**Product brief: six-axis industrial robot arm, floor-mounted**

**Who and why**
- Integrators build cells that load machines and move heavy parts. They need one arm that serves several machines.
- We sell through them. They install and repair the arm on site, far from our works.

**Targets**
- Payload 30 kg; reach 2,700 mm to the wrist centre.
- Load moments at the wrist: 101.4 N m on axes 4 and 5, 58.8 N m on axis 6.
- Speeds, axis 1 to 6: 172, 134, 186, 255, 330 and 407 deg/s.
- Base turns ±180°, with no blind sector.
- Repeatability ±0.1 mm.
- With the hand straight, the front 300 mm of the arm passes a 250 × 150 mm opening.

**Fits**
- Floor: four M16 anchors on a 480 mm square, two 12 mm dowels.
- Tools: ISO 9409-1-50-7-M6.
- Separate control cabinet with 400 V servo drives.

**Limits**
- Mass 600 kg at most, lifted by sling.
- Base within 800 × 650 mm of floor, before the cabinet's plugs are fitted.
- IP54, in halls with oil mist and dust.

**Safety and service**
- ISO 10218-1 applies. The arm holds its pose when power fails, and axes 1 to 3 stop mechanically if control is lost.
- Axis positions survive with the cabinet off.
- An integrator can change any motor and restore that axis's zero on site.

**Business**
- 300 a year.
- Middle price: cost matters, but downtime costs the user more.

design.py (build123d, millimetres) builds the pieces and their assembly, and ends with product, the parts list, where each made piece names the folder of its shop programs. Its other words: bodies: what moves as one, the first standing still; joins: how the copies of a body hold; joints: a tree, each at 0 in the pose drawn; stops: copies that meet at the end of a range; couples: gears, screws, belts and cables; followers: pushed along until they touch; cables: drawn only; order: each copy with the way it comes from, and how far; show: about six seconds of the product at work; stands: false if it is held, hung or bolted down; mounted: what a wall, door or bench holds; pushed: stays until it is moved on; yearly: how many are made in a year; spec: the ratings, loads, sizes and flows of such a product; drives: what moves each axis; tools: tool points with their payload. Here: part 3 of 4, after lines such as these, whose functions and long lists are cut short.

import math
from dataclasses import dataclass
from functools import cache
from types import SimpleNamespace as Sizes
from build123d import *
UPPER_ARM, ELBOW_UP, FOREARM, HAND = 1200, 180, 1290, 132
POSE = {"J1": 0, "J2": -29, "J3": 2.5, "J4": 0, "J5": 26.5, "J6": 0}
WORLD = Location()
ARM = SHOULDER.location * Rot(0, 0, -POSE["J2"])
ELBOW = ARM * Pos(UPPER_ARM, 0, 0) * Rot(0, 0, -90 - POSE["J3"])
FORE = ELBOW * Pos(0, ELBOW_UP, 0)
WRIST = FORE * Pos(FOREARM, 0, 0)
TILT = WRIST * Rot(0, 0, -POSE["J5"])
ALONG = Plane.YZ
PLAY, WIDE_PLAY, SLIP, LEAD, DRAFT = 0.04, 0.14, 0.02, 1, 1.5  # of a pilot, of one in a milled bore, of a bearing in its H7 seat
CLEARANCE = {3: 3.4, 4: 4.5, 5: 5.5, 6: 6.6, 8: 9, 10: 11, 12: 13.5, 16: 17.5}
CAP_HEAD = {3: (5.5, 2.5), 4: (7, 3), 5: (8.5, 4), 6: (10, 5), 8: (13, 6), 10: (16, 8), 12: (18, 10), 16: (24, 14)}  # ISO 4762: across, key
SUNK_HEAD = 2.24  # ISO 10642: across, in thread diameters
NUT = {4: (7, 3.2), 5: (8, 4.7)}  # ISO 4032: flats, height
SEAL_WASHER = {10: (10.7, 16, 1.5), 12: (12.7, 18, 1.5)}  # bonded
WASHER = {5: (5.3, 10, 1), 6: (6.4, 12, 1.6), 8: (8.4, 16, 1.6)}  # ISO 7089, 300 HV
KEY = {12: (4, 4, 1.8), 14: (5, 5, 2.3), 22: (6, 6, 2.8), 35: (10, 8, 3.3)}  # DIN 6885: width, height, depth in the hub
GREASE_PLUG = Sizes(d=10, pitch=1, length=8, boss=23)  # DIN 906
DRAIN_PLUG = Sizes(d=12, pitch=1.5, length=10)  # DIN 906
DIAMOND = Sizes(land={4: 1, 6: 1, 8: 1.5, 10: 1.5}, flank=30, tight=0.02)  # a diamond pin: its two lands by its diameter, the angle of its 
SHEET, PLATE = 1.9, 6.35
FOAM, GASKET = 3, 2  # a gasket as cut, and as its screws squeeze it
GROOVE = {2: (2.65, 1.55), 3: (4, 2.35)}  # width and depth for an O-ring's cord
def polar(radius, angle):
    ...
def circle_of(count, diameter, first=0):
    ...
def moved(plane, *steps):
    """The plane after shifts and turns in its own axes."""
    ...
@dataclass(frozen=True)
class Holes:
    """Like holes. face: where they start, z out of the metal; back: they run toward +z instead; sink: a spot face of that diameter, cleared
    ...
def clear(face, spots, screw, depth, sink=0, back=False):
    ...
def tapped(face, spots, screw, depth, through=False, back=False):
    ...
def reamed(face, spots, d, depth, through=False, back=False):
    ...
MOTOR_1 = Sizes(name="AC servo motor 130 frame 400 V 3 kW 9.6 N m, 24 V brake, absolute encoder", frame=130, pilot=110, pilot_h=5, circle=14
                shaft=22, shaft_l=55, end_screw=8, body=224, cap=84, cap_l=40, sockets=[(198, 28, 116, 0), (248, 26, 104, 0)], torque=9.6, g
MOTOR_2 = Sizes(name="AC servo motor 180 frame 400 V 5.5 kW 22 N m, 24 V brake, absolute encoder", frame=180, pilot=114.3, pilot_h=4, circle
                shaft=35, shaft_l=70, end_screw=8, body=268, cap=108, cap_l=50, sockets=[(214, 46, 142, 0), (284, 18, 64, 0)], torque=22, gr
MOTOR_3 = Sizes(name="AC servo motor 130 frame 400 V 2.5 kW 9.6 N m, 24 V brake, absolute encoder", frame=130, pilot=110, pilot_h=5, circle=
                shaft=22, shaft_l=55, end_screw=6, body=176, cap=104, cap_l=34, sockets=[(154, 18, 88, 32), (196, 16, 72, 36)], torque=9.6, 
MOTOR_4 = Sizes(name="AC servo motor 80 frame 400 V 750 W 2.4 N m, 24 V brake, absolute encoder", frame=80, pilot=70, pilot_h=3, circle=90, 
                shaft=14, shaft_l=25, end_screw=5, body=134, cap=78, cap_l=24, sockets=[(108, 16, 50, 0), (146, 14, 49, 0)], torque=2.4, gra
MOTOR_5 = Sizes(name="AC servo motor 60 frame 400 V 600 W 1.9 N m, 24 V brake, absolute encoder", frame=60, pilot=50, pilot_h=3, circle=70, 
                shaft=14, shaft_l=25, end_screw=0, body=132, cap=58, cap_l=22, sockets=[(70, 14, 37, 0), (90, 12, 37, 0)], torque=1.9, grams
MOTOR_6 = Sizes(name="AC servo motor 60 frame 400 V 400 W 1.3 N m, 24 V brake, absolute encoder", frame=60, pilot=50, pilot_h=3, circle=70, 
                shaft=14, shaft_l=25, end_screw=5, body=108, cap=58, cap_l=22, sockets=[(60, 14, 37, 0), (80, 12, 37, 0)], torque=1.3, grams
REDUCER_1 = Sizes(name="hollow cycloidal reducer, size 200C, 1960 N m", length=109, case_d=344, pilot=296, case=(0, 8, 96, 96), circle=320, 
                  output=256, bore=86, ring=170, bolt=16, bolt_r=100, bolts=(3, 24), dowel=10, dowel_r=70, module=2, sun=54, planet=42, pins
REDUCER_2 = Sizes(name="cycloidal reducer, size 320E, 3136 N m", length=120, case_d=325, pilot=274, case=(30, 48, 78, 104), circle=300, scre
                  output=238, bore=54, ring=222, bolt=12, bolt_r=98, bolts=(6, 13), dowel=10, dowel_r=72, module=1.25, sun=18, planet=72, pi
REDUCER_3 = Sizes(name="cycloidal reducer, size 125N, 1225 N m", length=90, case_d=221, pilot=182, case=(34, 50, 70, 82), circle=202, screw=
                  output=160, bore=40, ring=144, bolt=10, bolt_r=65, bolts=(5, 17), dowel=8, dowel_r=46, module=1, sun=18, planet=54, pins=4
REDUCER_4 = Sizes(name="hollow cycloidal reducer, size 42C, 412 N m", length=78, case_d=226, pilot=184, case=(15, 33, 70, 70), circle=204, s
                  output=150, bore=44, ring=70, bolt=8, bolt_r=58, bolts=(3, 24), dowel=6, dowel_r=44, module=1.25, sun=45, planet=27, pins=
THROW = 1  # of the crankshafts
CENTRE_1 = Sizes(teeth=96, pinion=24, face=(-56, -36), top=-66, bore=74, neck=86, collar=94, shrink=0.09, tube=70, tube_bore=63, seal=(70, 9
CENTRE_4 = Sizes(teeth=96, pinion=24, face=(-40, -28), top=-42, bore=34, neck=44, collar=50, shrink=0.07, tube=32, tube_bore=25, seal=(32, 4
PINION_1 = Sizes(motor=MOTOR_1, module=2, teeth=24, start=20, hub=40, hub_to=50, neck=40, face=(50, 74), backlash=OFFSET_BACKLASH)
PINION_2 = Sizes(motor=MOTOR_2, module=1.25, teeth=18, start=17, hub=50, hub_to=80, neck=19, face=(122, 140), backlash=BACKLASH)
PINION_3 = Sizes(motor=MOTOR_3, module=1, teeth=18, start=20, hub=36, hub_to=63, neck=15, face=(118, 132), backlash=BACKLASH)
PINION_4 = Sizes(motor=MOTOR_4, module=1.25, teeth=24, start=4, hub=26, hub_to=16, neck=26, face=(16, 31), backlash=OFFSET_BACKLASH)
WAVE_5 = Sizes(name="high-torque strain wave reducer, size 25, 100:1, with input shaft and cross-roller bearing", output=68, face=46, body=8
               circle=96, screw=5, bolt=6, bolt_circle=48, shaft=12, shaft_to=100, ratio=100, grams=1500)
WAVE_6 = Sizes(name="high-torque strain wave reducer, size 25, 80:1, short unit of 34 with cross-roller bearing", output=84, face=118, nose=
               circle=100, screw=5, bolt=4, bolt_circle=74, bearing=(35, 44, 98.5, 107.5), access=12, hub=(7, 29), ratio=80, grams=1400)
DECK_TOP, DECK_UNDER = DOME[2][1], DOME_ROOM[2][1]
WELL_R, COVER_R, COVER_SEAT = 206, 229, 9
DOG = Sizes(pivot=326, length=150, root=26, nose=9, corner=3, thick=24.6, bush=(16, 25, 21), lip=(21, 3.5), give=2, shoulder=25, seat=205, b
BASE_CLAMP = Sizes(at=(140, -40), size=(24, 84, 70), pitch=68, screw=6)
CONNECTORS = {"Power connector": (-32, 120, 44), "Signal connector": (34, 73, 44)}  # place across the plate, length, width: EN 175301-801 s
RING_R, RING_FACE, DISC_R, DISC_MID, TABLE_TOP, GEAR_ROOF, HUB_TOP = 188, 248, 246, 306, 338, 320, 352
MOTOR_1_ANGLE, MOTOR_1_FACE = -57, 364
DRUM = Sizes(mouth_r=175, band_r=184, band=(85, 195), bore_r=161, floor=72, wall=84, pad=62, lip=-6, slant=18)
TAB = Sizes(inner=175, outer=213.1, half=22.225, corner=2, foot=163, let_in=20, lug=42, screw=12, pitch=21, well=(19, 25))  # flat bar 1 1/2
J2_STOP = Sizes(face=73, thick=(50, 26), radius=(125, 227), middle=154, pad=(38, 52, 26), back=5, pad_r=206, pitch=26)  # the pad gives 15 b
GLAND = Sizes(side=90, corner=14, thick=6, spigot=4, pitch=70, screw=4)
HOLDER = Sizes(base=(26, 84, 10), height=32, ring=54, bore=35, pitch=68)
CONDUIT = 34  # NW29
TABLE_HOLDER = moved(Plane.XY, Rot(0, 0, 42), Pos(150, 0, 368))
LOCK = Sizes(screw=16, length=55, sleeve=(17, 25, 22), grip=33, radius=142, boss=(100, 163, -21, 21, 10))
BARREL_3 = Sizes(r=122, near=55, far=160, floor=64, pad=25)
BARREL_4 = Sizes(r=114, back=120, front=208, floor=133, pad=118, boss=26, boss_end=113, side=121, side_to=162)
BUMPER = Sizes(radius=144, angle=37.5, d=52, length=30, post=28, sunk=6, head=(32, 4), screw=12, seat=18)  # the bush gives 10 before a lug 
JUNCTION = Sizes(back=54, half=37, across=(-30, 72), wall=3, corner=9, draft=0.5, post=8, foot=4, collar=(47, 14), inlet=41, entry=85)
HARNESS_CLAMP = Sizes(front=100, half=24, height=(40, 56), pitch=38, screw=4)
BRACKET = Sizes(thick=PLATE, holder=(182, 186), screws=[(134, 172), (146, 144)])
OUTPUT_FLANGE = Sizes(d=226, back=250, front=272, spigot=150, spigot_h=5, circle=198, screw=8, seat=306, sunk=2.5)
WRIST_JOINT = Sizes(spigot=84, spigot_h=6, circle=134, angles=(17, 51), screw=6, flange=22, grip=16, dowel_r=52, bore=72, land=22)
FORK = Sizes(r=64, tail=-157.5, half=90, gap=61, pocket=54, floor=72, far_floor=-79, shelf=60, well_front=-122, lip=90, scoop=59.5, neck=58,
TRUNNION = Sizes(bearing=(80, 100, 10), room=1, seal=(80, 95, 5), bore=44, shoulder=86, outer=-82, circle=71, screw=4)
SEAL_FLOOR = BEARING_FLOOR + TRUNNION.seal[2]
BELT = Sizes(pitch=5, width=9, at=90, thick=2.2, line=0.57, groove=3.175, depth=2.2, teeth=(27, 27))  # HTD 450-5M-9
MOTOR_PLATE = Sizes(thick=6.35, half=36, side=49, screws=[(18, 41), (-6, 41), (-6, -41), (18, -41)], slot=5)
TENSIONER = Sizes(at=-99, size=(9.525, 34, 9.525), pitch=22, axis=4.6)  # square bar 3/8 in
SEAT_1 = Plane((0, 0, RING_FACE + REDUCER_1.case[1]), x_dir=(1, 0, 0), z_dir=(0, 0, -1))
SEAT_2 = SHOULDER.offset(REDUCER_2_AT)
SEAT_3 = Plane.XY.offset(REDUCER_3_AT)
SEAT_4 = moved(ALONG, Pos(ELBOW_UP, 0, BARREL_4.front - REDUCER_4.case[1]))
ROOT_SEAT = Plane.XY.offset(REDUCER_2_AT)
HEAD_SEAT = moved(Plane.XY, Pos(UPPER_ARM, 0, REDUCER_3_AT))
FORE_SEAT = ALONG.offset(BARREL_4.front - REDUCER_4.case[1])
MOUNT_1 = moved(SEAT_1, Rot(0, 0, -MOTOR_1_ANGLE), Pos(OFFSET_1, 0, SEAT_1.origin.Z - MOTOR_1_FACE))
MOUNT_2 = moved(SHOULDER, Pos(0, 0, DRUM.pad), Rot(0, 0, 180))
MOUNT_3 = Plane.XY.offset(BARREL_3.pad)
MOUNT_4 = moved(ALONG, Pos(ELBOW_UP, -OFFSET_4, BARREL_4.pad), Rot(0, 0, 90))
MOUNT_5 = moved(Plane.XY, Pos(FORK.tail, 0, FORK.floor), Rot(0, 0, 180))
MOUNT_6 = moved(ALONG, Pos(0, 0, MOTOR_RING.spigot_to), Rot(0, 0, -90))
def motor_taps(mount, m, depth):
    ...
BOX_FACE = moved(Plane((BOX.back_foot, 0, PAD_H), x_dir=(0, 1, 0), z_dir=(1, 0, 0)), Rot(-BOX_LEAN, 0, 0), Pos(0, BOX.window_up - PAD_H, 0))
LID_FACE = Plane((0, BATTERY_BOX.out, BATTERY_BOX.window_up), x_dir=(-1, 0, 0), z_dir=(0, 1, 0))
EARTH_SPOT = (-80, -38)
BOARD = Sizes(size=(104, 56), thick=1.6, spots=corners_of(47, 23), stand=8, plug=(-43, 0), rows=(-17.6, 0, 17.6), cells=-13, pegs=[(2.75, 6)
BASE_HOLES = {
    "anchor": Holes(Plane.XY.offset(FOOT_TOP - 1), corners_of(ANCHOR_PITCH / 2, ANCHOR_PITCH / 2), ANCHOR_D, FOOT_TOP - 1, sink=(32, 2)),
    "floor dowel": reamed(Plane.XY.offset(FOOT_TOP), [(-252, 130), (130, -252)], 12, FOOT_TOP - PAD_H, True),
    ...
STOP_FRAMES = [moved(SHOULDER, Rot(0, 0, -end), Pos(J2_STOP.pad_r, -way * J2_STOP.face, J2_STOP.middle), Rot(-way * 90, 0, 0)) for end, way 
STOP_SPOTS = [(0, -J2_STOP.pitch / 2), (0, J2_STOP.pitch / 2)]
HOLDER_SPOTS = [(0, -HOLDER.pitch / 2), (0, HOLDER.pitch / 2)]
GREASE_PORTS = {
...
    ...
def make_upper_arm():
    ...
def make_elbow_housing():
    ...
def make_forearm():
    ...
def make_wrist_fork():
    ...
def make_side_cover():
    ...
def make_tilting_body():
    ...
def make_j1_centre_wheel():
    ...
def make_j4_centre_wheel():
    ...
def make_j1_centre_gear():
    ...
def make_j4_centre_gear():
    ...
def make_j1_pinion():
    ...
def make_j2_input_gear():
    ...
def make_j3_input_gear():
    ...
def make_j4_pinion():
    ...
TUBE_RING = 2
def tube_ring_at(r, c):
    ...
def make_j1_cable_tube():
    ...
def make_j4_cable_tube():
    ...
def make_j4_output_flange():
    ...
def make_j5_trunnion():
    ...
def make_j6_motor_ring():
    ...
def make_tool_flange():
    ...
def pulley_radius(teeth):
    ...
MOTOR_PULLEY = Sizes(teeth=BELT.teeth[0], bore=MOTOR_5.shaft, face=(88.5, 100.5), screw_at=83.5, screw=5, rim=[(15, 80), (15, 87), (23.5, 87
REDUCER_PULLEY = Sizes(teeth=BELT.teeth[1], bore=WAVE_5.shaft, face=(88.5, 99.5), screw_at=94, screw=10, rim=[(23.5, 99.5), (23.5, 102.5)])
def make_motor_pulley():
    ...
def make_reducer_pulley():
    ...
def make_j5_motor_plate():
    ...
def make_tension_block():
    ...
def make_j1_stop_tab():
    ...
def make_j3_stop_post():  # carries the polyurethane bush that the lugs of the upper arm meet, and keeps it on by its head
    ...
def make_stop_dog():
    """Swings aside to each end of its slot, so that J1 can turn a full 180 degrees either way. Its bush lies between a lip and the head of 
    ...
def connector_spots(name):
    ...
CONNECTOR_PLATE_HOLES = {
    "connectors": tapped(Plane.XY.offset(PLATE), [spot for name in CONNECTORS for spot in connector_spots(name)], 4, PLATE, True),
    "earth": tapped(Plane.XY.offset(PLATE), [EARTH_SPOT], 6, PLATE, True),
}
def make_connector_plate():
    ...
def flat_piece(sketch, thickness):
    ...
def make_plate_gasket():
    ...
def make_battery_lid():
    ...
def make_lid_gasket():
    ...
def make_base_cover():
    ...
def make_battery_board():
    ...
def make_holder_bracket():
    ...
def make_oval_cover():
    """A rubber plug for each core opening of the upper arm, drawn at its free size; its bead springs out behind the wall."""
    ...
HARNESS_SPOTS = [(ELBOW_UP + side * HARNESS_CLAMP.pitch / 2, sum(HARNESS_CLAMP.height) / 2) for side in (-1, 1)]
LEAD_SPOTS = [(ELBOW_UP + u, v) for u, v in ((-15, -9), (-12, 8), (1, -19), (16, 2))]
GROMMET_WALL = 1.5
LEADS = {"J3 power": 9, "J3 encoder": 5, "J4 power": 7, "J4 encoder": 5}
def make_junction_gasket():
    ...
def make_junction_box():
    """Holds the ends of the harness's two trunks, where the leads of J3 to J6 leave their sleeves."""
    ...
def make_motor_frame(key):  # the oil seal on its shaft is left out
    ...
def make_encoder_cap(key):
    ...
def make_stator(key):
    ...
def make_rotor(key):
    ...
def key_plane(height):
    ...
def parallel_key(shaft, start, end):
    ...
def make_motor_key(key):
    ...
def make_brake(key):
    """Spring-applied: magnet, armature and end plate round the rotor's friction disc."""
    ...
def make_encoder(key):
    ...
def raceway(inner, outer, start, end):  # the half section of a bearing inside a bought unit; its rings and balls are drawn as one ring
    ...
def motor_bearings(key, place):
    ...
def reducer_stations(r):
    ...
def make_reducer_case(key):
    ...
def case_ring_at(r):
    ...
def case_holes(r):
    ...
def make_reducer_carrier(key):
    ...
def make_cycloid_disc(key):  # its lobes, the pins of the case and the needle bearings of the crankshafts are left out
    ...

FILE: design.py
def throws(r):
    """Offset and height of a crankshaft's two opposed throws."""
    s = reducer_stations(r)
    return [(THROW, s.hold + 0.1), (-THROW, s.flange - 0.1 - s.disc)]


@cache
def make_crank(key):
    r = REDUCERS[key]
    s = reducer_stations(r)
    with BuildPart() as crank:
        prism(discs(r.journal - PLAY), min(r.gears[0], 1), max(r.gears[1], s.step - 1))
        for offset, z in throws(r):
            prism(discs(r.journal + 8 - PLAY, [(offset, 0)]), z, z + s.disc)
        prism(gear_outline(r.module, r.planet), *r.gears)
    return crank.part


@cache
def make_main_bearing(key):
    s = reducer_stations(REDUCERS[key])
    with BuildPart() as bearing:
        turned(raceway(s.core + PLAY / 2, s.bore, 0, s.bearing - 0.1))
    return bearing.part


LIP_SQUEEZE = 0.5  # a seal is drawn at its free size


def lip_seal(shaft, outside, width):
    a, b = shaft / 2 - LIP_SQUEEZE, outside / 2 + LIP_SQUEEZE / 4
    with BuildPart() as seal:
        turned([(a, 0.25 * width), (a + 0.3 * (b - a), 0), (a + 0.45 * (b - a), 0), (a + 0.45 * (b - a), 0.7 * width), (b - 0.25 * (b - a), 0.7 * width), (b - 0.25 * (b - a), 0), (b, 0), (b, width), (a + 0.2 * (b - a), width), (a, 0.35 * width)])
    return seal.part


@cache
def make_output_seal(key):
    r = REDUCERS[key]
    return lip_seal(r.output - PLAY, r.output + 8, 7)


def crank_places(key, place):
    r = REDUCERS[key]
    return [place * Pos(*spot, 0) * Rot(0, 0, 180 + 180 / r.planet) for spot in circle_of(3, 2 * reducer_stations(r).crank)]


def cranks(key, place):
    return [p * make_crank(key) for p in crank_places(key, place)]


def cycloid_discs(key, place):
    r = REDUCERS[key]
    return [place * Pos(*polar(offset, 180 + 180 / r.planet), z) * make_cycloid_disc(key) for offset, z in throws(r)]


def main_bearings(key, place):
    s = reducer_stations(REDUCERS[key])
    return [place * Pos(0, 0, z) * make_main_bearing(key) for z in (s.hold - s.bearing + 0.1, s.flange)]


def output_seal(key, place):
    return place * Pos(0, 0, REDUCERS[key].case[3] - 7) * make_output_seal(key)


def case_o_ring(key, place):
    r = REDUCERS[key]
    return place * Pos(0, 0, case_ring_at(r)) * o_ring(r.pilot - 5, 3)


def face_o_ring(key, place):
    r = REDUCERS[key]
    return place * Pos(0, 0, r.length - GROOVE[3][1] / 2) * o_ring(r.ring, 3)


def make_j5_reducer_housing():
    w = WAVE_5
    body, (seat, top) = (w.body - PLAY) / 2, w.flange_at
    with BuildPart() as housing:
        turned([(35, w.body_from), (body - 0.5, w.body_from), (body, w.body_from + 0.5), (body, seat), (w.flange / 2, seat), (w.flange / 2, top), (30, top), (28, w.nose), (6.5, w.nose), (6.5, w.nose - 1.5),
                (12, w.nose - 1.5), (12, top - 1.5), (31.3, top - 1.5), (31.3, 68), (33, 68), (33, 62), (39, 62), (39, 53), (35, 53)])
        prism(discs(CLEARANCE[w.screw], WAVE_5_SPOTS), seat, top, mode=CUT)
    return housing.part


WAVE_5_TAPS = tapped(Plane.XY.offset(WAVE_5.face), WAVE_5_BOLTS, WAVE_5.bolt, 13, back=True)


def make_j5_reducer_output():
    """The output flange with the flexspline cup."""
    w = WAVE_5
    r = (w.output - PLAY) / 2
    with BuildPart() as output:
        turned([(0, w.face), (r - 0.5, w.face), (r, w.face + 0.5), (r, 61.5), (31, 61.5), (31, 79), (30, 79), (30, 63), (0, 63)])
        drill(WAVE_5_TAPS, reamed(Plane.XY.offset(w.face), WAVE_5_DOWEL, 4, 7, back=True))
    return output.part


def make_j5_cross_roller():
    with BuildPart() as bearing:
        turned(raceway(WAVE_5.output / 2, 39, 53, 61.5))
    return bearing.part


def make_j5_input_bearing():
    with BuildPart() as bearing:
        turned(raceway(WAVE_5.shaft / 2, 12, WAVE_5.flange_at[1] - 1.5, WAVE_5.nose - 1.5))
    return bearing.part


WAVE_5_KEY = (88.5, 99)


def make_j5_wave_generator():
    w = WAVE_5
    shaft, (width, height, depth) = (w.shaft - PLAY) / 2, KEY[w.shaft]
    with BuildPart() as generator:
        turned([(0, 68), (10, 68), (10, 72), (22, 72), (22, 69), (29.8, 69), (29.8, 78), (22, 78), (22, 75), (8, 75), (8, 80.4), (shaft, 80.4), (shaft, w.shaft_to - 0.5), (shaft - 0.5, w.shaft_to), (0, w.shaft_to)])
        prism(slots(WAVE_5_KEY[1] - WAVE_5_KEY[0], width, [(0, 0)]), w.shaft / 2 + depth - 0.2 - height, w.shaft, key_plane(sum(WAVE_5_KEY) / 2), CUT)
    return generator.part


def make_j6_reducer_housing():
    w = WAVE_6
    nose, pilot, (seat, front), bore, (_, race, race_from, race_to) = w.nose / 2, (w.pilot - PLAY) / 2, w.flange_at, w.output / 2 + 0.3, w.bearing
    with BuildPart() as housing:
        turned([(31.3, w.nose_from), (nose - 0.5, w.nose_from), (nose, w.nose_from + 0.5), (nose, w.pilot_from), (pilot - 0.5, w.pilot_from), (pilot, w.pilot_from + 0.5), (pilot, seat), (w.flange / 2, seat),
                (w.flange / 2, front - 2), (w.flange / 2 - 2, front), (bore, front), (bore, race_to), (race, race_to), (race, race_from), (41, race_from), (41, race_from - 1), (31.3, race_from - 1)], ALONG)
        drill(WAVE_6_HOLES)
    return housing.part


WAVE_6_HOLES = Holes(ALONG.offset(WAVE_6.flange_at[1] - 6), WAVE_6_SPOTS, CLEARANCE[WAVE_6.screw], 10, sink=(9, 6))
WAVE_6_TAPS = tapped(ALONG.offset(WAVE_6.face), WAVE_6_BOLTS, WAVE_6.bolt, 8)


def make_j6_reducer_output():
    """The output flange with the flexspline cup. The wave generator's screw goes in through its middle, which the tool flange then shuts."""
    w = WAVE_6
    r, access, (race, _, race_from, race_to) = (w.output - PLAY) / 2, w.access / 2, w.bearing
    with BuildPart() as output:
        turned([(access, 109), (30, 109), (30, w.nose_from + 1), (31, w.nose_from + 1), (31, race_to), (32, race_to), (32, race_from), (race - PLAY / 2, race_from), (race - PLAY / 2, race_to + 0.3),
                (r, race_to + 0.3), (r, w.face - 0.4), (r - 0.4, w.face), (access, w.face)], ALONG)
        drill(WAVE_6_TAPS, reamed(ALONG.offset(w.face), WAVE_6_DOWEL, 4, 6))
    return output.part


def make_j6_cross_roller():
    with BuildPart() as bearing:
        turned(raceway(*WAVE_6.bearing), ALONG)
    return bearing.part


def make_j6_wave_generator():
    """Keyed on the motor's shaft, and drawn against its end by a screw."""
    (back, front), bore, end, hole = WAVE_6.hub, MOTOR_6.shaft / 2, MOTOR_6.shaft_l, CLEARANCE[MOTOR_6.end_screw] / 2
    with BuildPart() as generator:
        turned([(bore + 0.5, back), (13, back), (13, 18), (22, 18), (22, 16), (29.8, 16), (29.8, 25), (22, 25), (22, 22), (13, 22), (13, front), (hole, front), (hole, end), (bore, end), (bore, back + 0.5)])
        prism(keyway(MOTOR_6.shaft), back, end, mode=CUT)
    return generator.part


def belt_line(out):
    small, large = (pulley_radius(teeth) + out for teeth in BELT.teeth)
    lean = math.degrees(math.asin((large - small) / -FORK.tail))
    front, back = [polar(large, a) for a in (-90 - lean, 0, 90 + lean)], [(u + FORK.tail, v) for u, v in (polar(small, a) for a in (90 + lean, 180, 270 - lean))]
    with BuildSketch() as sketch:
        with BuildLine():
            ThreePointArc(*front)
            Line(front[2], back[0])
            ThreePointArc(*back)
            Line(back[2], front[0])
        make_face()
    return sketch.sketch


def make_belt():  # its teeth are left out
    with BuildPart() as belt:
        prism(belt_line(BELT.thick).cut(belt_line(0)), BELT.at, BELT.at + BELT.width)
    return belt.part


# ================================================================ bought: standard parts
@cache
def cap_screw(d, length):
    head, key = CAP_HEAD[d]
    with BuildPart() as screw:
        turned([(0, d), (0.44 * head, d), (head / 2, 0.9 * d), (head / 2, 0), (d / 2, 0), (d / 2, 0.3 - length), (d / 2 - 0.3, -length), (0, -length)])
        prism(hexagon(key), 0.45 * d, d, mode=CUT)
    return screw.part


@cache
def countersunk_screw(d, length):
    head = SUNK_HEAD * d / 2
    with BuildPart() as screw:
        turned([(0, 0), (head, 0), (d / 2, d / 2 - head), (d / 2, 0.3 - length), (d / 2 - 0.3, -length), (0, -length)])
        prism(hexagon(CAP_HEAD[d][1] - 1), -0.4 * d, 0, mode=CUT)
    return screw.part


@cache
def set_screw(d, length):
    with BuildPart() as screw:
        turned([(0, 0), (d / 2, 0), (d / 2, 0.06 * d - length), (0.44 * d, -length), (0, -length)])
        prism(hexagon(d / 2), -0.4 * d, 0, mode=CUT)
    return screw.part


def hex_bolt(d, length):
    with BuildPart() as bolt:
        prism(hexagon(NUT[d][0]), 0, 0.7 * d)
        prism(discs(d), -length, 0)
    return bolt.part


@cache
def nut(d):
    return flat_piece(hexagon(NUT[d][0]).cut(discs(d)), NUT[d][1])


@cache
def ring(bore, outside, width):
    return flat_piece(discs(outside, bore=bore), width)


@cache
def dowel(d, length):
    with BuildPart() as pin:
        turned([(0, 0), (d / 2 - 0.3, 0), (d / 2, 0.8), (d / 2, length - 0.8), (d / 2 - 0.3, length), (0, length)])
    return pin.part


@cache
def diamond_pin(d, length):
    """A round shank, and a head that is relieved along x and bears on two lands."""
    shank, head, land, middle = (d + DIAMOND.tight) / 2, (d - PLAY) / 2, DIAMOND.land[d] / 2, length / 2
    waist = land + head * math.tan(math.radians(DIAMOND.flank))
    with BuildPart() as pin:
        turned([(0, 0), (shank - 0.3, 0), (shank, 0.8), (shank, middle), (head, middle), (head, length - d / 4), (head - d / 10, length), (0, length)])
        for side in (-1, 1):
            prism(outline([(side * u, v) for u, v in ((land, head), (waist, 0), (land, -head), (d, -head), (d, head))]), middle, length, mode=CUT)
    return pin.part


@cache
def o_ring(bore, cord):
    with BuildPart() as seal:
        Torus((bore + cord) / 2, cord / 2)
    return seal.part


@cache
def bearing_ring(size, outer):  # the balls and their cage are drawn as a rib of the outer ring, which runs in the groove of the inner one
    bore, outside, width = size
    split, land, rim, ball = bore / 2 + 0.16 * (outside - bore), outside / 2 - 0.2 * (outside - bore), (outside - SLIP) / 2, 0.25 * width
    groove = lambda gap: [(split + gap, width / 2 + ball - gap), (split + gap - 1, width / 2 + ball - gap), (split + gap - 1, width / 2 - ball + gap), (split + gap, width / 2 - ball + gap)]
    with BuildPart() as part:
        if outer:
            turned([(split + 0.05, 0.3), (land, 0.3), (land, 0), (rim, 0), (rim, width), (land, width), (land, width - 0.3), (split + 0.05, width - 0.3), *groove(0.05)])
        else:
            turned([(split, 0), (bore / 2, 0), (bore / 2, width), (split, width), *groove(0)])
    return part.part


def make_dog_pin():
    """ISO 7379 shoulder screw 16 x 25, M12."""
    shank, head = DOG.bush[0] / 2 - 0.03, DOG.shoulder + 11
    with BuildPart() as pin:
        turned([(0, head), (11, head), (12, head - 1), (12, DOG.shoulder), (shank, DOG.shoulder), (shank, 0), (6, 0), (6, -17), (0, -17)])
        prism(hexagon(8), head - 6, head, mode=CUT)
    return pin.part


PAD_HOLES = clear(Plane.XY.offset(J2_STOP.back), STOP_SPOTS, 6, J2_STOP.back, J2_STOP.pad[2])


@cache
def make_stop_pad():
    with BuildPart() as pad:
        lug(panel(*J2_STOP.pad[:2], 3), 0, J2_STOP.pad[2], edge=1.5, draft=0)
        drill(PAD_HOLES)
    return pad.part


@cache
def make_conduit_holder():
    length, width, thick = HOLDER.base
    with BuildPart() as holder:
        lug(panel(length, width, 5), 0, thick, edge=1.5, draft=0)
        prism(oblong(-20, 20, 2, HOLDER.height), -length / 2 + 2, length / 2 - 2, ALONG)
        prism(discs(HOLDER.ring, [(0, HOLDER.height)]), -length / 2, length / 2, ALONG)
        for side in (-1, 1):
            prism(panel(10, 16, 3, (side * 12, HOLDER.height + HOLDER.ring / 2)), -8, 8, ALONG)
        prism(discs(HOLDER.bore, [(0, HOLDER.height)]), -length, length, ALONG, CUT)
        prism(discs(CLEARANCE[6], HOLDER_SPOTS), 0, thick, mode=CUT)
    return holder.part


def make_connector(name):
    """A bulkhead housing with its insert and locking lever."""
    v, length, width = CONNECTORS[name]
    with BuildPart() as housing:
        prism(panel(length + 20, width, 4), 0, 5)
        lug(panel(length, width - 1, 4), 5, 28, edge=1.5, draft=0)
        prism(panel(length - 8, width - 12, 2), 16, 28, mode=CUT)
        prism(panel(length - 10, width - 10, 3), -18, 0)
        prism(discs(2.5, [(u * length / 9, w * 6) for u in range(-3, 4) for w in (-1, 1)]), 16, 25)
        prism(panel(length - 20, 4, 1, (0, width / 2 - 1)), 14, 34)
        prism(discs(CLEARANCE[4], [(u, w + v) for u, w in connector_spots(name)]), 0, 5, mode=CUT)
    return housing.part


J1_CABLES = {"J1 power": (11, 14, -4), "J1 encoder": (7, 6, -20), "J2 power": (13, -16, -6), "J2 encoder": (7, -7, -20), "power trunk": (16, -8, 16), "signal trunk": (12, 12, 16)}  # across, place
TRUNKS = {"power trunk": 6.5, "signal trunk": -8.5}  # side by side in the conduit
WRIST_CABLE, WRIST_CABLES = 5, {"J5 power": (4, 6), "J5 encoder": (-4, 6), "J6 power": (9, -2), "J6 encoder": (-9, -2)}
HARNESS_TAPS = tapped(ALONG.offset(JUNCTION.entry), HARNESS_SPOTS, HARNESS_CLAMP.screw, HARNESS_CLAMP.front - JUNCTION.entry, True, back=True)


def make_harness_clamp():
    """A split block that grips both trunks; its screws draw it shut and onto the back of the junction box. Its halves are drawn as one."""
    c, back = HARNESS_CLAMP, JUNCTION.back + JUNCTION.wall
    with BuildPart() as clamp:
        prism(oblong(back, c.front, ELBOW_UP - c.half, ELBOW_UP + c.half, 2), *c.height)
        for name, side in TRUNKS.items():
            prism(discs(J1_CABLES[name][0], [(JUNCTION.entry, ELBOW_UP - side)]), *c.height, mode=CUT)
        prism(discs(CLEARANCE[c.screw], HARNESS_SPOTS), back, JUNCTION.entry, ALONG, CUT)
        drill(HARNESS_TAPS)
    return clamp.part


def make_base_cable_clamp():
    """A split block whose rubber inserts grip each cable, at the fixed end of the loop that takes up the twist of J1."""
    length, width, height = BASE_CLAMP.size
    with BuildPart() as clamp:
        prism(panel(length, width, 3), -height / 2, height / 2)
        prism(discs(CLEARANCE[BASE_CLAMP.screw], [(0, side * BASE_CLAMP.pitch / 2) for side in (-1, 1)]), -height / 2, height / 2, mode=CUT)
        for d, u, v in J1_CABLES.values():
            prism(discs(d, [(-v, -u)]), -length / 2, length / 2, ALONG, CUT)
    return clamp.part


def make_conduit_seal():
    """A split rubber plug that shuts the conduit's lower end round the trunks, drawn at its free size."""
    bore, squeeze, end = HOLDER.bore / 2, 1.1, -HOLDER.base[0] / 2
    with BuildPart() as seal:
        turned([(0, end - 3), (bore + 3, end - 3, 1), (bore + 3, end), (bore + squeeze, end), (bore + squeeze, -3), (bore - 0.5, 0), (0, 0)], ALONG)
        for name, side in TRUNKS.items():
            prism(discs(J1_CABLES[name][0], [(side, 0)]), end - 3, 0, ALONG, CUT)
    return seal.part


def make_j1_cable_clamp():
    """A split gland plate whose rubber inserts grip each cable."""
    with BuildPart() as gland:
        lug(panel(GLAND.side, GLAND.side, GLAND.corner), 0, GLAND.thick, moved(Plane.XY, Rot(0, 0, MOTOR_1_ANGLE)), edge=1, draft=0)
        prism(discs(CENTRE_1.tube + 3.5), -GLAND.spigot, 0)
        prism(discs(CLEARANCE[GLAND.screw], TURNTABLE_HOLES["gland"].spots), 0, GLAND.thick, mode=CUT)
        for d, u, v in J1_CABLES.values():
            prism(discs(d, [(u, v)]), -GLAND.spigot, GLAND.thick, mode=CUT)
    return gland.part


def make_wrist_cable_clamp():
    """A split rubber plug that grips each cable, drawn at its free size."""
    bore, squeeze, length = WRIST_JOINT.bore / 2, 1.2, 18
    with BuildPart() as plug:
        turned([(0, 3), (bore + 3, 3, 2), (bore + 3, 0), (bore + squeeze, 0), (bore + squeeze, 4 - length), (bore - 1, -length), (0, -length)])
        prism(discs(WRIST_CABLE, [(u, v - 10) for u, v in WRIST_CABLES.values()]), -length, 3, mode=CUT)
    return plug.part


@cache
def grommet(cable, hole=0, wall=JUNCTION.wall):
    """Drawn at its free size, tight in its hole."""
    bore, groove = cable / 2, (hole or cable + 2 * GROMMET_WALL) / 2 + 0.2
    with BuildPart() as part:
        turned([(bore, -1.5), (groove + 0.8, -1.5, 1), (groove + 0.8, 0), (groove, 0), (groove, wall), (groove + 0.8, wall), (groove + 0.8, wall + 1.5, 1), (bore, wall + 1.5)])
    return part.part


@cache
def make_earth_lug():
    with BuildPart() as terminal:
        prism(discs(12), 0, 1)
        prism(oblong(-3.5, 3.5, -14, 0), 0, 1)
        prism(oblong(-3.5, 3.5, -22, -12), 0, 6)
        prism(discs(6.4), 0, 1, mode=CUT)
    return terminal.part


MOTORS = {"J1": MOTOR_1, "J2": MOTOR_2, "J3": MOTOR_3, "J4": MOTOR_4, "J5": MOTOR_5, "J6": MOTOR_6}
REDUCERS = {"J1": REDUCER_1, "J2": REDUCER_2, "J3": REDUCER_3, "J4": REDUCER_4}
CENTRES = {"J1": CENTRE_1, "J4": CENTRE_4}
PINIONS = {"J1": PINION_1, "J2": PINION_2, "J3": PINION_3, "J4": PINION_4}

CASE = {"J1": SEAT_1.location, "J2": SEAT_2.location, "J3": ELBOW * SEAT_3.location, "J4": ELBOW * SEAT_4.location}
CARRIER = {"J1": SEAT_1.location, "J2": ARM * ROOT_SEAT.location, "J3": ARM * HEAD_SEAT.location, "J4": FORE * FORE_SEAT.location}
MOTOR = {"J1": MOUNT_1.location, "J2": MOUNT_2.location, "J3": ELBOW * MOUNT_3.location, "J4": ELBOW * MOUNT_4.location, "J5": WRIST * MOUNT_5.location, "J6": TILT * MOUNT_6.location}


def in_mesh(key, angle):
    """The rotor of a hollow joint, turned so that its pinion meshes with the centre gear."""
    c, r = CENTRES[key], REDUCERS[key]
    behind = (CARRIER[key].inverse() * MOTOR[key]).position.Z
    return CARRIER[key] * Rot(0, 0, angle) * Pos(r.module * (c.teeth + c.pinion) / 2, 0, behind) * Rot(0, 0, 180 + (180 + angle * c.teeth) / c.pinion)


ROTOR = {"J1": in_mesh("J1", -MOTOR_1_ANGLE), "J2": ARM * Pos(0, 0, DRUM.pad), "J3": ARM * Pos(UPPER_ARM, 0, BARREL_3.pad), "J4": in_mesh("J4", -90), "J5": MOTOR["J5"], "J6": MOTOR["J6"]}
PLATE_AT, LID_AT = BOX_FACE.location * Pos(0, 0, GASKET), LID_FACE.location * Pos(0, 0, GASKET)
STANDOFF_AT = LID_AT * Pos(0, 0, SHEET) * Rot(180, 0, 0)
BOARD_AT = STANDOFF_AT * Pos(0, 0, BOARD.stand)
# Lugs for the site's earth, and for the bonds from the power connector to the casting and to the inside of the plate; their seats are masked bare
EARTHS = [*(BASE_HOLES[name].places[0] * Rot(0, 0, 90) for name in ("site earth", "earth")), PLATE_AT * Pos(*EARTH_SPOT, 0) * Rot(180, 0, 0)]
BASE_CLAMP_AT = Pos(*BASE_CLAMP.at, DECK_UNDER - BASE_CLAMP.size[2] / 2)
DOG_AT = Pos(DOG.pivot, 0, DOG.seat + 0.1)
COVER_AT = Pos(0, 0, COVER_SEAT - SHEET)
SIDE_COVERS = [WRIST * Rot(turn, 0, 0) * Pos(0, 0, FORK.half) for turn in (0, 180)]
BRACKET_AT = ELBOW * Pos(0, 0, -BARREL_4.side - BRACKET.thick)
HOLDERS = [TABLE_HOLDER.location, *(ARM * frame.location for frame in ARM_HOLDER_FRAMES), BRACKET_AT * Pos(*BRACKET.holder, 0) * Rot(180, 0, 0), ELBOW * SADDLE_FACE.location]
BUMPER_AT = ELBOW * Pos(*polar(BUMPER.radius, BUMPER.angle), BARREL_3.far)
GROMMETS = [ELBOW * ALONG.location * Pos(*spot, JUNCTION.back) for spot in LEAD_SPOTS]
WRIST_CLAMP_AT = WRIST * ALONG.location * Pos(0, 0, NECK_END + WRIST_JOINT.land + 0.2)
MOTOR_PLATE_AT = WRIST * Pos(FORK.tail, 0, FORK.floor)
PULLEYS = [WRIST * Pos(FORK.tail, 0, 0) * Rot(0, 0, 180), WRIST]
TENSION_AXIS = WRIST * Pos(0, 0, FORK.floor + TENSIONER.axis) * Rot(0, -90, 0)


def at(place, holes, lift=0):
    """Where the heads of screws lie, so far above the mouths of their holes."""
    return [place * p * Pos(0, 0, lift) for p in holes.places]


def motor_screws(key):
    m = MOTORS[key]
    return at(MOTOR[key], motor_taps(Plane.XY, m, 1), m.flange)


# Screws that hold aluminium bear on hardened washers; name: thread, seats, the body that carries them
WASHERS = {
    "J4 output washer": (REDUCER_4.bolt, at(FORE, OUTPUT_FLANGE_HOLES["output"]), "forearm"),
    "Neck washer": (WRIST_JOINT.screw, at(WRIST, FORK_HOLES["neck"]), "forearm"),
    "J5 output washer": (WAVE_5.bolt, at(TILT, BODY_HOLES["J5 output"]), "hand"),
}


def on_washers(name):
    d, places, body = WASHERS[name]
    return [place * Pos(0, 0, WASHER[d][2]) for place in places]


LOCK_AT = at(ELBOW, ELBOW_HOLES["J3 lock"])[0]
SCREWS = {
    "J1 case screw": (12, 80, at(CASE["J1"], case_holes(REDUCER_1)), "turntable"),
    "J1 output screw": (16, 50, at(WORLD, BASE_HOLES["output"]), "base"),
    "J1 tube screw": (6, 16, at(CARRIER["J1"], tube_holes(REDUCER_1, CENTRE_1)), "base"),
    "J1 motor screw": (8, 25, motor_screws("J1"), "turntable"),
    "J1 pinion screw": (8, 35, [ROTOR["J1"] * Pos(0, 0, PINION_1.face[1])], "J1 rotor"),
    "Gland screw": (GLAND.screw, 12, at(WORLD, TURNTABLE_HOLES["gland"], GLAND.thick), "turntable"),
    "Base clamp screw": (BASE_CLAMP.screw, 80, at(WORLD, BASE_HOLES["clamp"], BASE_CLAMP.size[2]), "base"),
    "Tab screw": (TAB.screw, 100, at(WORLD, TAB_HOLES["screws"]), "turntable"),
    "J2 case screw": (12, 50, at(CASE["J2"], case_holes(REDUCER_2)), "turntable"),
    "J2 output screw": (12, 40, at(ARM, UPPER_ARM_HOLES["J2 output"], SEAL_WASHER[12][2]), "upper arm"),
    "J2 motor screw": (12, 35, motor_screws("J2"), "turntable"),
    "J2 gear screw": (8, 90, [ROTOR["J2"] * Pos(0, 0, PINION_2.face[1])], "J2 rotor"),
    "Pad screw": (6, 16, [p for frame in STOP_FRAMES for p in at(frame.location, PAD_HOLES)], "turntable"),
    "J3 case screw": (10, 35, at(CASE["J3"], case_holes(REDUCER_3)), "elbow"),
    "J3 output screw": (10, 35, at(ARM, UPPER_ARM_HOLES["J3 output"], SEAL_WASHER[10][2]), "upper arm"),
    "J3 motor screw": (8, 25, motor_screws("J3"), "elbow"),
    "J3 gear screw": (6, 90, [ROTOR["J3"] * Pos(0, 0, PINION_3.face[1])], "J3 rotor"),
    "Bumper screw": (BUMPER.screw, 40, [BUMPER_AT * Pos(0, 0, BUMPER.seat)], "elbow"),
    "J4 case screw": (8, 35, at(CASE["J4"], case_holes(REDUCER_4)), "elbow"),
    "J4 output screw": (8, 35, on_washers("J4 output washer"), "forearm"),
    "J4 tube screw": (4, 12, at(CARRIER["J4"], tube_holes(REDUCER_4, CENTRE_4)), "forearm"),
    "J4 motor screw": (5, 16, motor_screws("J4"), "elbow"),
    "J4 pinion screw": (5, 16, [ROTOR["J4"] * Pos(0, 0, PINION_4.face[1])], "J4 rotor"),
    "Collar screw": (8, 50, at(FORE, FOREARM_HOLES["collar"], -OUTPUT_FLANGE.sunk), "forearm"),
    "Neck screw": (6, 30, on_washers("Neck washer"), "forearm"),
    "J5 case screw": (WAVE_5.screw, 20, at(WRIST, FORK_HOLES["reducer"], WAVE_5.flange_at[1] - FORK.floor), "forearm"),
    "J5 output screw": (6, 20, on_washers("J5 output washer"), "hand"),
    "J5 motor screw": (4, 12, motor_screws("J5"), "forearm"),
    "Motor plate screw": (5, 25, [place * Rot(180, 0, 0) for place in at(WRIST, FORK_HOLES["motor plate"], FORK.shelf - FORK.floor)], "forearm"),  # stand up as studs
    "Tension block screw": (4, 16, at(WRIST, TENSIONER_HOLES["screws"]), "forearm"),
    "Trunnion screw": (4, 30, at(TILT, TRUNNION_HOLES["screws"]), "hand"),

    "Side cover screw": (4, 8, [p for place in SIDE_COVERS for p in at(place, SIDE_COVER_HOLES["screws"])], "forearm"),
    "J6 case screw": (5, 35, at(TILT, WAVE_6_HOLES), "hand"),
    "J6 motor screw": (4, 14, motor_screws("J6"), "hand"),
    "J6 generator screw": (MOTOR_6.end_screw, 16, [ROTOR["J6"] * Pos(0, 0, WAVE_6.hub[1])], "J6 rotor"),
    "Tool flange screw": (4, 10, at(TILT, TOOL_HOLES["screws"]), "flange"),
    "Base cover screw": (5, 10, at(WORLD, BASE_HOLES["cover"], SHEET), "base"),
    "Plate screw": (6, 16, at(WORLD, BASE_HOLES["plate"], GASKET + PLATE), "base"),
    "Connector screw": (4, 10, at(PLATE_AT, CONNECTOR_PLATE_HOLES["connectors"], 5), "base"),
    "Earth screw": (6, 10, [place * Pos(0, 0, WASHER[6][2] + 1.5) for place in EARTHS], "base"),
    "Lid screw": (4, 12, at(WORLD, BASE_HOLES["lid"], GASKET + SHEET), "base"),
    "Board screw": (3, 6, [BOARD_AT * Pos(*spot, BOARD.thick) for spot in BOARD.spots], "base"),
    "Table holder screw": (6, 20, [HOLDERS[0] * Pos(*spot, HOLDER.base[2]) for spot in HOLDER_SPOTS], "turntable"),
    "Arm holder screw": (6, 18, [place * Pos(*spot, HOLDER.base[2]) for place in HOLDERS[1:4] for spot in HOLDER_SPOTS], "upper arm"),
    "Elbow holder screw": (6, 16, [HOLDERS[4] * Pos(*spot, HOLDER.base[2]) for spot in HOLDER_SPOTS], "elbow"),
    "Saddle screw": (6, 18, at(ELBOW, ELBOW_HOLES["holder"], HOLDER.base[2]), "elbow"),
    "Bracket screw": (6, 14, at(ELBOW, ELBOW_HOLES["bracket"], BRACKET.thick), "elbow"),
    "Junction screw": (4, 12, at(ELBOW, ELBOW_HOLES["junction"], GASKET + JUNCTION.foot), "elbow"),
    "Harness clamp screw": (HARNESS_CLAMP.screw, 40, at(ELBOW, HARNESS_TAPS, JUNCTION.entry - JUNCTION.back), "elbow"),
    "J3 lock screw": (LOCK.screw, LOCK.length, [LOCK_AT * Pos(0, 0, LOCK.sleeve[2])], "elbow"),
}

COUNTERSUNK = ("Collar screw",)

# name: diameter, length, the reamed hole that it is pressed into, that hole's piece, its body
DOWELS = {
    "J1 dowel": (10, 24, WORLD, BASE_HOLES["dowel"], "Base-1", "base"),
    "J2 dowel": (10, 24, ARM, UPPER_ARM_HOLES["J2 dowel"], "Upper arm-1", "upper arm"),
    "J3 dowel": (8, 20, ARM, UPPER_ARM_HOLES["J3 dowel"], "Upper arm-1", "upper arm"),
    "J4 dowel": (6, 14, FORE, OUTPUT_FLANGE_HOLES["dowel"], "J4 output flange-1", "forearm"),
    "Collar dowel": (6, 16, FORE, OUTPUT_FLANGE_HOLES["collar dowel"], "J4 output flange-1", "forearm"),
    "Neck dowel": (6, 16, FORE, FOREARM_HOLES["wrist dowel"], "Forearm-1", "forearm"),
    "J5 dowel": (4, 12, TILT, BODY_HOLES["J5 dowel"], "Tilting body-1", "hand"),
    "J6 dowel": (4, 10, TILT, TOOL_HOLES["output dowel"], "Tool flange-1", "flange"),
}
# A reducer's output is centred by its pilot, and its screws carry the torque. Its dowel only clocks it: a diamond pin, pressed in with the line through its lands square to the radius
DIAMOND_PINS = [f"{key} dowel" for key in POSE]


def screws(name):
    d, length, places, body = SCREWS[name]
    return [place * (countersunk_screw if name in COUNTERSUNK else cap_screw)(d, length) for place in places]


def washers(name):
    d, places, body = WASHERS[name]
    return [place * ring(*WASHER[d]) for place in places]


def pin(name):
    d, length, link, hole = DOWELS[name][:4]
    return link * hole.places[0] * Pos(0, 0, -length / 2) * (diamond_pin if name in DIAMOND_PINS else dowel)(d, length)


def taper_plug(place, port, plug=GREASE_PLUG):  # its 1:16 taper, which seats and seals it, is drawn straight
    return place * port.places[0] * Pos(0, 0, -0.5) * set_screw(plug.d, plug.length)


def grease_plugs(link, place):
    return [taper_plug(place, port) for port in GREASE_PORTS[link]]


def centre_bearings(key, outer):
    r, c = REDUCERS[key], CENTRES[key]
    return [CARRIER[key] * Pos(0, 0, z) * bearing_ring(r.bearing, outer) for z in (0, c.top - r.bearing[2])]


def tube_seal(key):
    c = CENTRES[key]
    return CARRIER[key] * Pos(0, 0, c.seal_at + c.seal[2]) * Rot(180, 0, 0) * lip_seal(*c.seal)


def tube_o_ring(key):
    r, c = REDUCERS[key], CENTRES[key]
    return CARRIER[key] * Pos(0, 0, tube_ring_at(r, c)) * o_ring(c.pilot - 3.5, TUBE_RING)


def motor_ring_size(key):
    m = MOTORS[key]
    return (m.pilot - 5, 2) if key in CENTRES else (flange_ring(m), 3)


def motor_o_ring(key):
    bore, cord = motor_ring_size(key)
    return MOTOR[key] * Pos(0, 0, MOTORS[key].pilot_h * (key in CENTRES) + GROOVE[cord][1] / 2) * o_ring(bore, cord)


def seal_washers(key):
    return [place * ring(*SEAL_WASHER[REDUCERS[key].bolt]) for place in at(ARM, UPPER_ARM_HOLES[f"{key} output"])]


def pulley_set_screw(place, p):
    return place * Pos(p.bore / 2 + KEY[p.bore][2] - 0.2 + p.screw, 0, p.screw_at) * Rot(0, 90, 0) * set_screw(4, p.screw)


if __name__ == "__main__":
    side_cover, oval_cover = make_side_cover(), make_oval_cover()
    assembly = Compound(children=[
        make_base(),  # Base-1
        COVER_AT * make_base_cover(),  # Base cover-1
        BOX_FACE.location * make_plate_gasket(),  # Plate gasket-1
        PLATE_AT * make_connector_plate(),  # Connector plate-1
        PLATE_AT * Pos(0, -CONNECTORS["Power connector"][0], PLATE) * make_connector("Power connector"),  # Power connector-1
        PLATE_AT * Pos(0, -CONNECTORS["Signal connector"][0], PLATE) * make_connector("Signal connector"),  # Signal connector-1
        *[place * ring(*WASHER[6]) for place in EARTHS],  # Earth washer
        *[place * Pos(0, 0, WASHER[6][2]) * make_earth_lug() for place in EARTHS],  # Earth lug
        *[place * Pos(0, 0, WASHER[6][2] + 1) * ring(6.4, 11, 0.5) for place in EARTHS],  # Earth spring washer
        LID_FACE.location * make_lid_gasket(),  # Lid gasket-1
        LID_AT * make_battery_lid(),  # Battery lid-1
        *[STANDOFF_AT * Pos(*spot, 0) * ring(3, 4.2, BOARD.stand) for spot in BOARD.spots],  # Board standoff
        BOARD_AT * make_battery_board(),  # Battery board-1
        DOG_AT * make_stop_dog(),  # Stop dog-1
        DOG_AT * Pos(0, 0, DOG.lip[1]) * ring(*DOG.bush),  # Dog bush-1
        Pos(DOG.pivot, 0, DOG.seat) * make_dog_pin(),  # Dog pin-1
        taper_plug(WORLD, BASE_HOLES["drain"], DRAIN_PLUG),  # Base drain plug-1
        BASE_CLAMP_AT * make_base_cable_clamp(),  # Base cable clamp-1
        CASE["J1"] * make_reducer_case("J1"),  # J1 reducer case-1
        CARRIER["J1"] * make_reducer_carrier("J1"),  # J1 reducer carrier-1
        *cranks("J1", CARRIER["J1"]),  # J1 crankshaft
        *cycloid_discs("J1", CARRIER["J1"]),  # J1 cycloid disc
        *main_bearings("J1", CASE["J1"]),  # J1 main bearing
        output_seal("J1", CASE["J1"]),  # J1 output seal-1
        case_o_ring("J1", CASE["J1"]),  # J1 case O ring-1
        face_o_ring("J1", CARRIER["J1"]),  # J1 face O ring-1
        CARRIER["J1"] * make_j1_centre_gear(),  # J1 centre gear-1
        CARRIER["J1"] * make_j1_centre_wheel(),  # J1 centre wheel-1
        *centre_bearings("J1", True),  # J1 gear bearing outer ring
        *centre_bearings("J1", False),  # J1 gear bearing inner ring
        tube_seal("J1"),  # J1 tube seal-1
        tube_o_ring("J1"),  # J1 tube O ring-1
        CARRIER["J1"] * make_j1_cable_tube(),  # J1 cable tube-1
        ROTOR["J1"] * make_j1_pinion(),  # J1 pinion-1
        motor_o_ring("J1"),  # J1 motor O ring-1
        MOTOR["J1"] * make_motor_frame("J1"),  # J1 motor frame-1
        MOTOR["J1"] * make_stator("J1"),  # J1 stator-1
        ROTOR["J1"] * make_rotor("J1"),  # J1 rotor-1
        ROTOR["J1"] * make_motor_key("J1"),  # J1 shaft key-1
        *motor_bearings("J1", MOTOR["J1"]),  # J1 motor bearing
        MOTOR["J1"] * make_brake("J1"),  # J1 brake-1
        MOTOR["J1"] * make_encoder("J1"),  # J1 encoder-1
        MOTOR["J1"] * make_encoder_cap("J1"),  # J1 encoder cap-1
        make_turntable(),  # Turntable-1
        make_j1_stop_tab(),  # J1 stop tab-1
        *[frame.location * make_stop_pad() for frame in STOP_FRAMES],  # Stop pad
        Pos(0, 0, HUB_TOP) * make_j1_cable_clamp(),  # J1 cable clamp-1
        *grease_plugs("turntable", WORLD),  # Table grease plug
        CASE["J2"] * make_reducer_case("J2"),  # J2 reducer case-1
        CARRIER["J2"] * make_reducer_carrier("J2"),  # J2 reducer carrier-1
        *cranks("J2", CARRIER["J2"]),  # J2 crankshaft
        *cycloid_discs("J2", CARRIER["J2"]),  # J2 cycloid disc
        *main_bearings("J2", CASE["J2"]),  # J2 main bearing
        output_seal("J2", CASE["J2"]),  # J2 output seal-1
        case_o_ring("J2", CASE["J2"]),  # J2 case O ring-1
        face_o_ring("J2", CARRIER["J2"]),  # J2 face O ring-1
        ROTOR["J2"] * make_j2_input_gear(),  # J2 input gear-1
        motor_o_ring("J2"),  # J2 motor O ring-1
        *seal_washers("J2"),  # J2 bonded washer
        MOTOR["J2"] * make_motor_frame("J2"),  # J2 motor frame-1
        MOTOR["J2"] * make_stator("J2"),  # J2 stator-1
        ROTOR["J2"] * make_rotor("J2"),  # J2 rotor-1
        ROTOR["J2"] * make_motor_key("J2"),  # J2 shaft key-1
        *motor_bearings("J2", MOTOR["J2"]),  # J2 motor bearing
        MOTOR["J2"] * make_brake("J2"),  # J2 brake-1
        MOTOR["J2"] * make_encoder("J2"),  # J2 encoder-1
        MOTOR["J2"] * make_encoder_cap("J2"),  # J2 encoder cap-1
        ARM * make_upper_arm(),  # Upper arm-1
        *grease_plugs("upper arm", ARM),  # Arm grease plug
        *[ARM * frame.location * oval_cover for frame in OVALS],  # Oval cover
        *[place * make_conduit_holder() for place in HOLDERS],  # Conduit holder
        HOLDERS[0] * Pos(0, 0, HOLDER.height) * make_conduit_seal(),  # Conduit seal-1
        CASE["J3"] * make_reducer_case("J3"),  # J3 reducer case-1
        CARRIER["J3"] * make_reducer_carrier("J3"),  # J3 reducer carrier-1
        *cranks("J3", CARRIER["J3"]),  # J3 crankshaft
        *cycloid_discs("J3", CARRIER["J3"]),  # J3 cycloid disc
        *main_bearings("J3", CASE["J3"]),  # J3 main bearing
        output_seal("J3", CASE["J3"]),  # J3 output seal-1
        case_o_ring("J3", CASE["J3"]),  # J3 case O ring-1
        face_o_ring("J3", CARRIER["J3"]),  # J3 face O ring-1
        ROTOR["J3"] * make_j3_input_gear(),  # J3 input gear-1
        motor_o_ring("J3"),  # J3 motor O ring-1
        *seal_washers("J3"),  # J3 bonded washer
        MOTOR["J3"] * make_motor_frame("J3"),  # J3 motor frame-1
        MOTOR["J3"] * make_stator("J3"),  # J3 stator-1
        ROTOR["J3"] * make_rotor("J3"),  # J3 rotor-1
        ROTOR["J3"] * make_motor_key("J3"),  # J3 shaft key-1
        *motor_bearings("J3", MOTOR["J3"]),  # J3 motor bearing
        MOTOR["J3"] * make_brake("J3"),  # J3 brake-1
        MOTOR["J3"] * make_encoder("J3"),  # J3 encoder-1
        MOTOR["J3"] * make_encoder_cap("J3"),  # J3 encoder cap-1
        ELBOW * make_elbow_housing(),  # Elbow housing-1
        *grease_plugs("elbow", ELBOW),  # Elbow grease plug
        BUMPER_AT * make_j3_stop_post(),  # J3 stop post-1
        BUMPER_AT * ring(BUMPER.post, BUMPER.d, BUMPER.length),  # J3 bumper-1
        BRACKET_AT * make_holder_bracket(),  # Holder bracket-1
        ELBOW * ALONG.offset(BARREL_4.back - FOAM).location * make_junction_gasket(),  # Junction gasket-1
        ELBOW * make_junction_box(),  # Junction box-1
        ELBOW * make_harness_clamp(),  # Harness clamp-1
        ELBOW * Pos(JUNCTION.entry, ELBOW_UP, JUNCTION.across[1] - JUNCTION.wall - 0.5) * grommet(CONDUIT, JUNCTION.inlet, JUNCTION.collar[1] + JUNCTION.wall + 0.5),  # Conduit grommet-1
        GROMMETS[0] * grommet(LEADS["J3 power"]),  # J3 power grommet-1
        GROMMETS[2] * grommet(LEADS["J4 power"]),  # J4 power grommet-1
        *[place * grommet(LEADS["J3 encoder"]) for place in GROMMETS[1::2]],  # Encoder lead grommet
        CASE["J4"] * make_reducer_case("J4"),  # J4 reducer case-1
        CARRIER["J4"] * make_reducer_carrier("J4"),  # J4 reducer carrier-1
        *cranks("J4", CARRIER["J4"]),  # J4 crankshaft
        *cycloid_discs("J4", CARRIER["J4"]),  # J4 cycloid disc
        *main_bearings("J4", CASE["J4"]),  # J4 main bearing
        output_seal("J4", CASE["J4"]),  # J4 output seal-1
        case_o_ring("J4", CASE["J4"]),  # J4 case O ring-1
        face_o_ring("J4", CARRIER["J4"]),  # J4 face O ring-1
        CARRIER["J4"] * make_j4_centre_gear(),  # J4 centre gear-1
        CARRIER["J4"] * make_j4_centre_wheel(),  # J4 centre wheel-1
        *centre_bearings("J4", True),  # J4 gear bearing outer ring
        *centre_bearings("J4", False),  # J4 gear bearing inner ring
        tube_seal("J4"),  # J4 tube seal-1
        tube_o_ring("J4"),  # J4 tube O ring-1
        CARRIER["J4"] * make_j4_cable_tube(),  # J4 cable tube-1
        ROTOR["J4"] * make_j4_pinion(),  # J4 pinion-1
        motor_o_ring("J4"),  # J4 motor O ring-1
        MOTOR["J4"] * make_motor_frame("J4"),  # J4 motor frame-1
        MOTOR["J4"] * make_stator("J4"),  # J4 stator-1
        ROTOR["J4"] * make_rotor("J4"),  # J4 rotor-1
        ROTOR["J4"] * make_motor_key("J4"),  # J4 shaft key-1
        *motor_bearings("J4", MOTOR["J4"]),  # J4 motor bearing
        MOTOR["J4"] * make_brake("J4"),  # J4 brake-1
        MOTOR["J4"] * make_encoder("J4"),  # J4 encoder-1
        MOTOR["J4"] * make_encoder_cap("J4"),  # J4 encoder cap-1
        FORE * make_j4_output_flange(),  # J4 output flange-1
        *grease_plugs("forearm", FORE),  # Forearm grease plug
        FORE * make_forearm(),  # Forearm-1
        WRIST * make_wrist_fork(),  # Wrist fork-1
        WRIST_CLAMP_AT * make_wrist_cable_clamp(),  # Wrist cable clamp-1
        *[place * side_cover for place in SIDE_COVERS],  # Side cover
        WRIST * make_j5_reducer_housing(),  # J5 reducer housing-1
        WRIST * make_j5_cross_roller(),  # J5 cross roller bearing-1
        WRIST * make_j5_input_bearing(),  # J5 input bearing-1
        TILT * make_j5_reducer_output(),  # J5 flexspline-1
        WRIST * make_j5_wave_generator(),  # J5 wave generator-1
        WRIST * parallel_key(WAVE_5.shaft, *WAVE_5_KEY),  # J5 input key-1
        PULLEYS[0] * make_motor_pulley(),  # Motor pulley-1
        PULLEYS[1] * make_reducer_pulley(),  # Reducer pulley-1
        pulley_set_screw(PULLEYS[0], MOTOR_PULLEY),  # Motor pulley screw-1
        pulley_set_screw(PULLEYS[1], REDUCER_PULLEY),  # Reducer pulley screw-1
        WRIST * make_belt(),  # J5 belt-1
        MOTOR_PLATE_AT * make_j5_motor_plate(),  # J5 motor plate-1
        *[place * ring(*WASHER[5]) for place in at(WRIST, FORK_HOLES["motor plate"], MOTOR_PLATE.thick)],  # Motor plate washer
        *[place * nut(5) for place in at(WRIST, FORK_HOLES["motor plate"], MOTOR_PLATE.thick + WASHER[5][2])],  # Motor plate nut
        WRIST * make_tension_block(),  # Tension block-1
        TENSION_AXIS * Pos(0, 0, -FORK.tail - MOTOR_PLATE.half - 2.8) * hex_bolt(4, 30),  # Tension bolt-1
        TENSION_AXIS * Pos(0, 0, TENSIONER.size[0] / 2 - TENSIONER.at) * nut(4),  # Tension locknut-1
        MOTOR["J5"] * make_motor_frame("J5"),  # J5 motor frame-1
        MOTOR["J5"] * make_stator("J5"),  # J5 stator-1
        ROTOR["J5"] * make_rotor("J5"),  # J5 rotor-1
        ROTOR["J5"] * make_motor_key("J5"),  # J5 shaft key-1
        *motor_bearings("J5", MOTOR["J5"]),  # J5 motor bearing
        MOTOR["J5"] * make_brake("J5"),  # J5 brake-1
        MOTOR["J5"] * make_encoder("J5"),  # J5 encoder-1
        MOTOR["J5"] * make_encoder_cap("J5"),  # J5 encoder cap-1
        WRIST * Pos(0, 0, SEAL_FLOOR) * Rot(180, 0, 0) * lip_seal(*TRUNNION.seal),  # J5 trunnion seal-1
        WRIST * Pos(0, 0, FORK.far_floor) * bearing_ring(TRUNNION.bearing, True),  # J5 bearing outer ring-1
        WRIST * Pos(0, 0, FORK.far_floor) * bearing_ring(TRUNNION.bearing, False),  # J5 bearing inner ring-1
        TILT * make_j5_trunnion(),  # J5 trunnion-1
        TILT * make_tilting_body(),  # Tilting body-1
        TILT * make_j6_motor_ring(),  # J6 motor ring-1
        MOTOR["J6"] * make_motor_frame("J6"),  # J6 motor frame-1
        MOTOR["J6"] * make_stator("J6"),  # J6 stator-1
        ROTOR["J6"] * make_rotor("J6"),  # J6 rotor-1
        ROTOR["J6"] * make_motor_key("J6"),  # J6 shaft key-1
        *motor_bearings("J6", MOTOR["J6"]),  # J6 motor bearing
        MOTOR["J6"] * make_brake("J6"),  # J6 brake-1
        MOTOR["J6"] * make_encoder("J6"),  # J6 encoder-1
        MOTOR["J6"] * make_encoder_cap("J6"),  # J6 encoder cap-1
        TILT * make_j6_reducer_housing(),  # J6 reducer housing-1
        TILT * make_j6_cross_roller(),  # J6 cross roller bearing-1
        TILT * make_j6_reducer_output(),  # J6 flexspline-1
        ROTOR["J6"] * make_j6_wave_generator(),  # J6 wave generator-1
        TILT * make_tool_flange(),  # Tool flange-1
        pin("J1 dowel"),  # J1 dowel-1
        pin("J2 dowel"),  # J2 dowel-1
        pin("J3 dowel"),  # J3 dowel-1
        pin("J4 dowel"),  # J4 dowel-1
        pin("Collar dowel"),  # Collar dowel-1
        pin("Neck dowel"),  # Neck dowel-1
        pin("J5 dowel"),  # J5 dowel-1
        pin("J6 dowel"),  # J6 dowel-1
        *washers("J4 output washer"),  # J4 output washer
        *washers("Neck washer"),  # Neck washer
        *washers("J5 output washer"),  # J5 output washer
        *screws("J1 case screw"),  # J1 case screw
        *screws("J1 output screw"),  # J1 output screw
        *screws("J1 tube screw"),  # J1 tube screw
        *screws("J1 motor screw"),  # J1 motor screw
        *screws("J1 pinion screw"),  # J1 pinion screw
        *screws("Gland screw"),  # Gland screw
        *screws("Base clamp screw"),  # Base clamp screw
        *screws("Tab screw"),  # Tab screw
        *screws("J2 case screw"),  # J2 case screw
        *screws("J2 output screw"),  # J2 output screw
        *screws("J2 motor screw"),  # J2 motor screw
        *screws("J2 gear screw"),  # J2 gear screw
        *screws("Pad screw"),  # Pad screw
        *screws("J3 case screw"),  # J3 case screw
        *screws("J3 output screw"),  # J3 output screw
        *screws("J3 motor screw"),  # J3 motor screw
        *screws("J3 gear screw"),  # J3 gear screw
        *screws("Bumper screw"),  # Bumper screw
        *screws("J4 case screw"),  # J4 case screw
        *screws("J4 output screw"),  # J4 output screw
        *screws("J4 tube screw"),  # J4 tube screw
        *screws("J4 motor screw"),  # J4 motor screw
        *screws("J4 pinion screw"),  # J4 pinion screw
        *screws("Collar screw"),  # Collar screw
        *screws("Neck screw"),  # Neck screw
        *screws("J5 case screw"),  # J5 case screw
        *screws("J5 output screw"),  # J5 output screw
        *screws("J5 motor screw"),  # J5 motor screw
        *screws("Motor plate screw"),  # Motor plate screw
        *screws("Tension block screw"),  # Tension block screw
        *screws("Trunnion screw"),  # Trunnion screw
        *screws("Side cover screw"),  # Side cover screw
        *screws("J6 case screw"),  # J6 case screw
        *screws("J6 motor screw"),  # J6 motor screw
        *screws("J6 generator screw"),  # J6 generator screw
        *screws("Tool flange screw"),  # Tool flange screw
        *screws("Base cover screw"),  # Base cover screw
        *screws("Plate screw"),  # Plate screw
        *screws("Connector screw"),  # Connector screw
        *screws("Earth screw"),  # Earth screw
        *screws("Lid screw"),  # Lid screw
        *screws("Board screw"),  # Board screw
        *screws("Table holder screw"),  # Table holder screw
        *screws("Arm holder screw"),  # Arm holder screw
        *screws("Elbow holder screw"),  # Elbow holder screw
        *screws("Saddle screw"),  # Saddle screw
        *screws("Bracket screw"),  # Bracket screw
        *screws("Junction screw"),  # Junction screw
        *screws("Harness clamp screw"),  # Harness clamp screw
        LOCK_AT * ring(*LOCK.sleeve),  # Lock sleeve-1
        *screws("J3 lock screw"),  # J3 lock screw
    ])

# ================================================================ the product
WHITE, BLACK = "#e9e9eb paint", "#262626 paint"
IRON, CAST_ALUMINIUM, GEAR_STEEL, ALUMINIUM = "ductile iron", "aluminium A356", "case-hardening steel 16MnCr5", "aluminium 6061-T6"
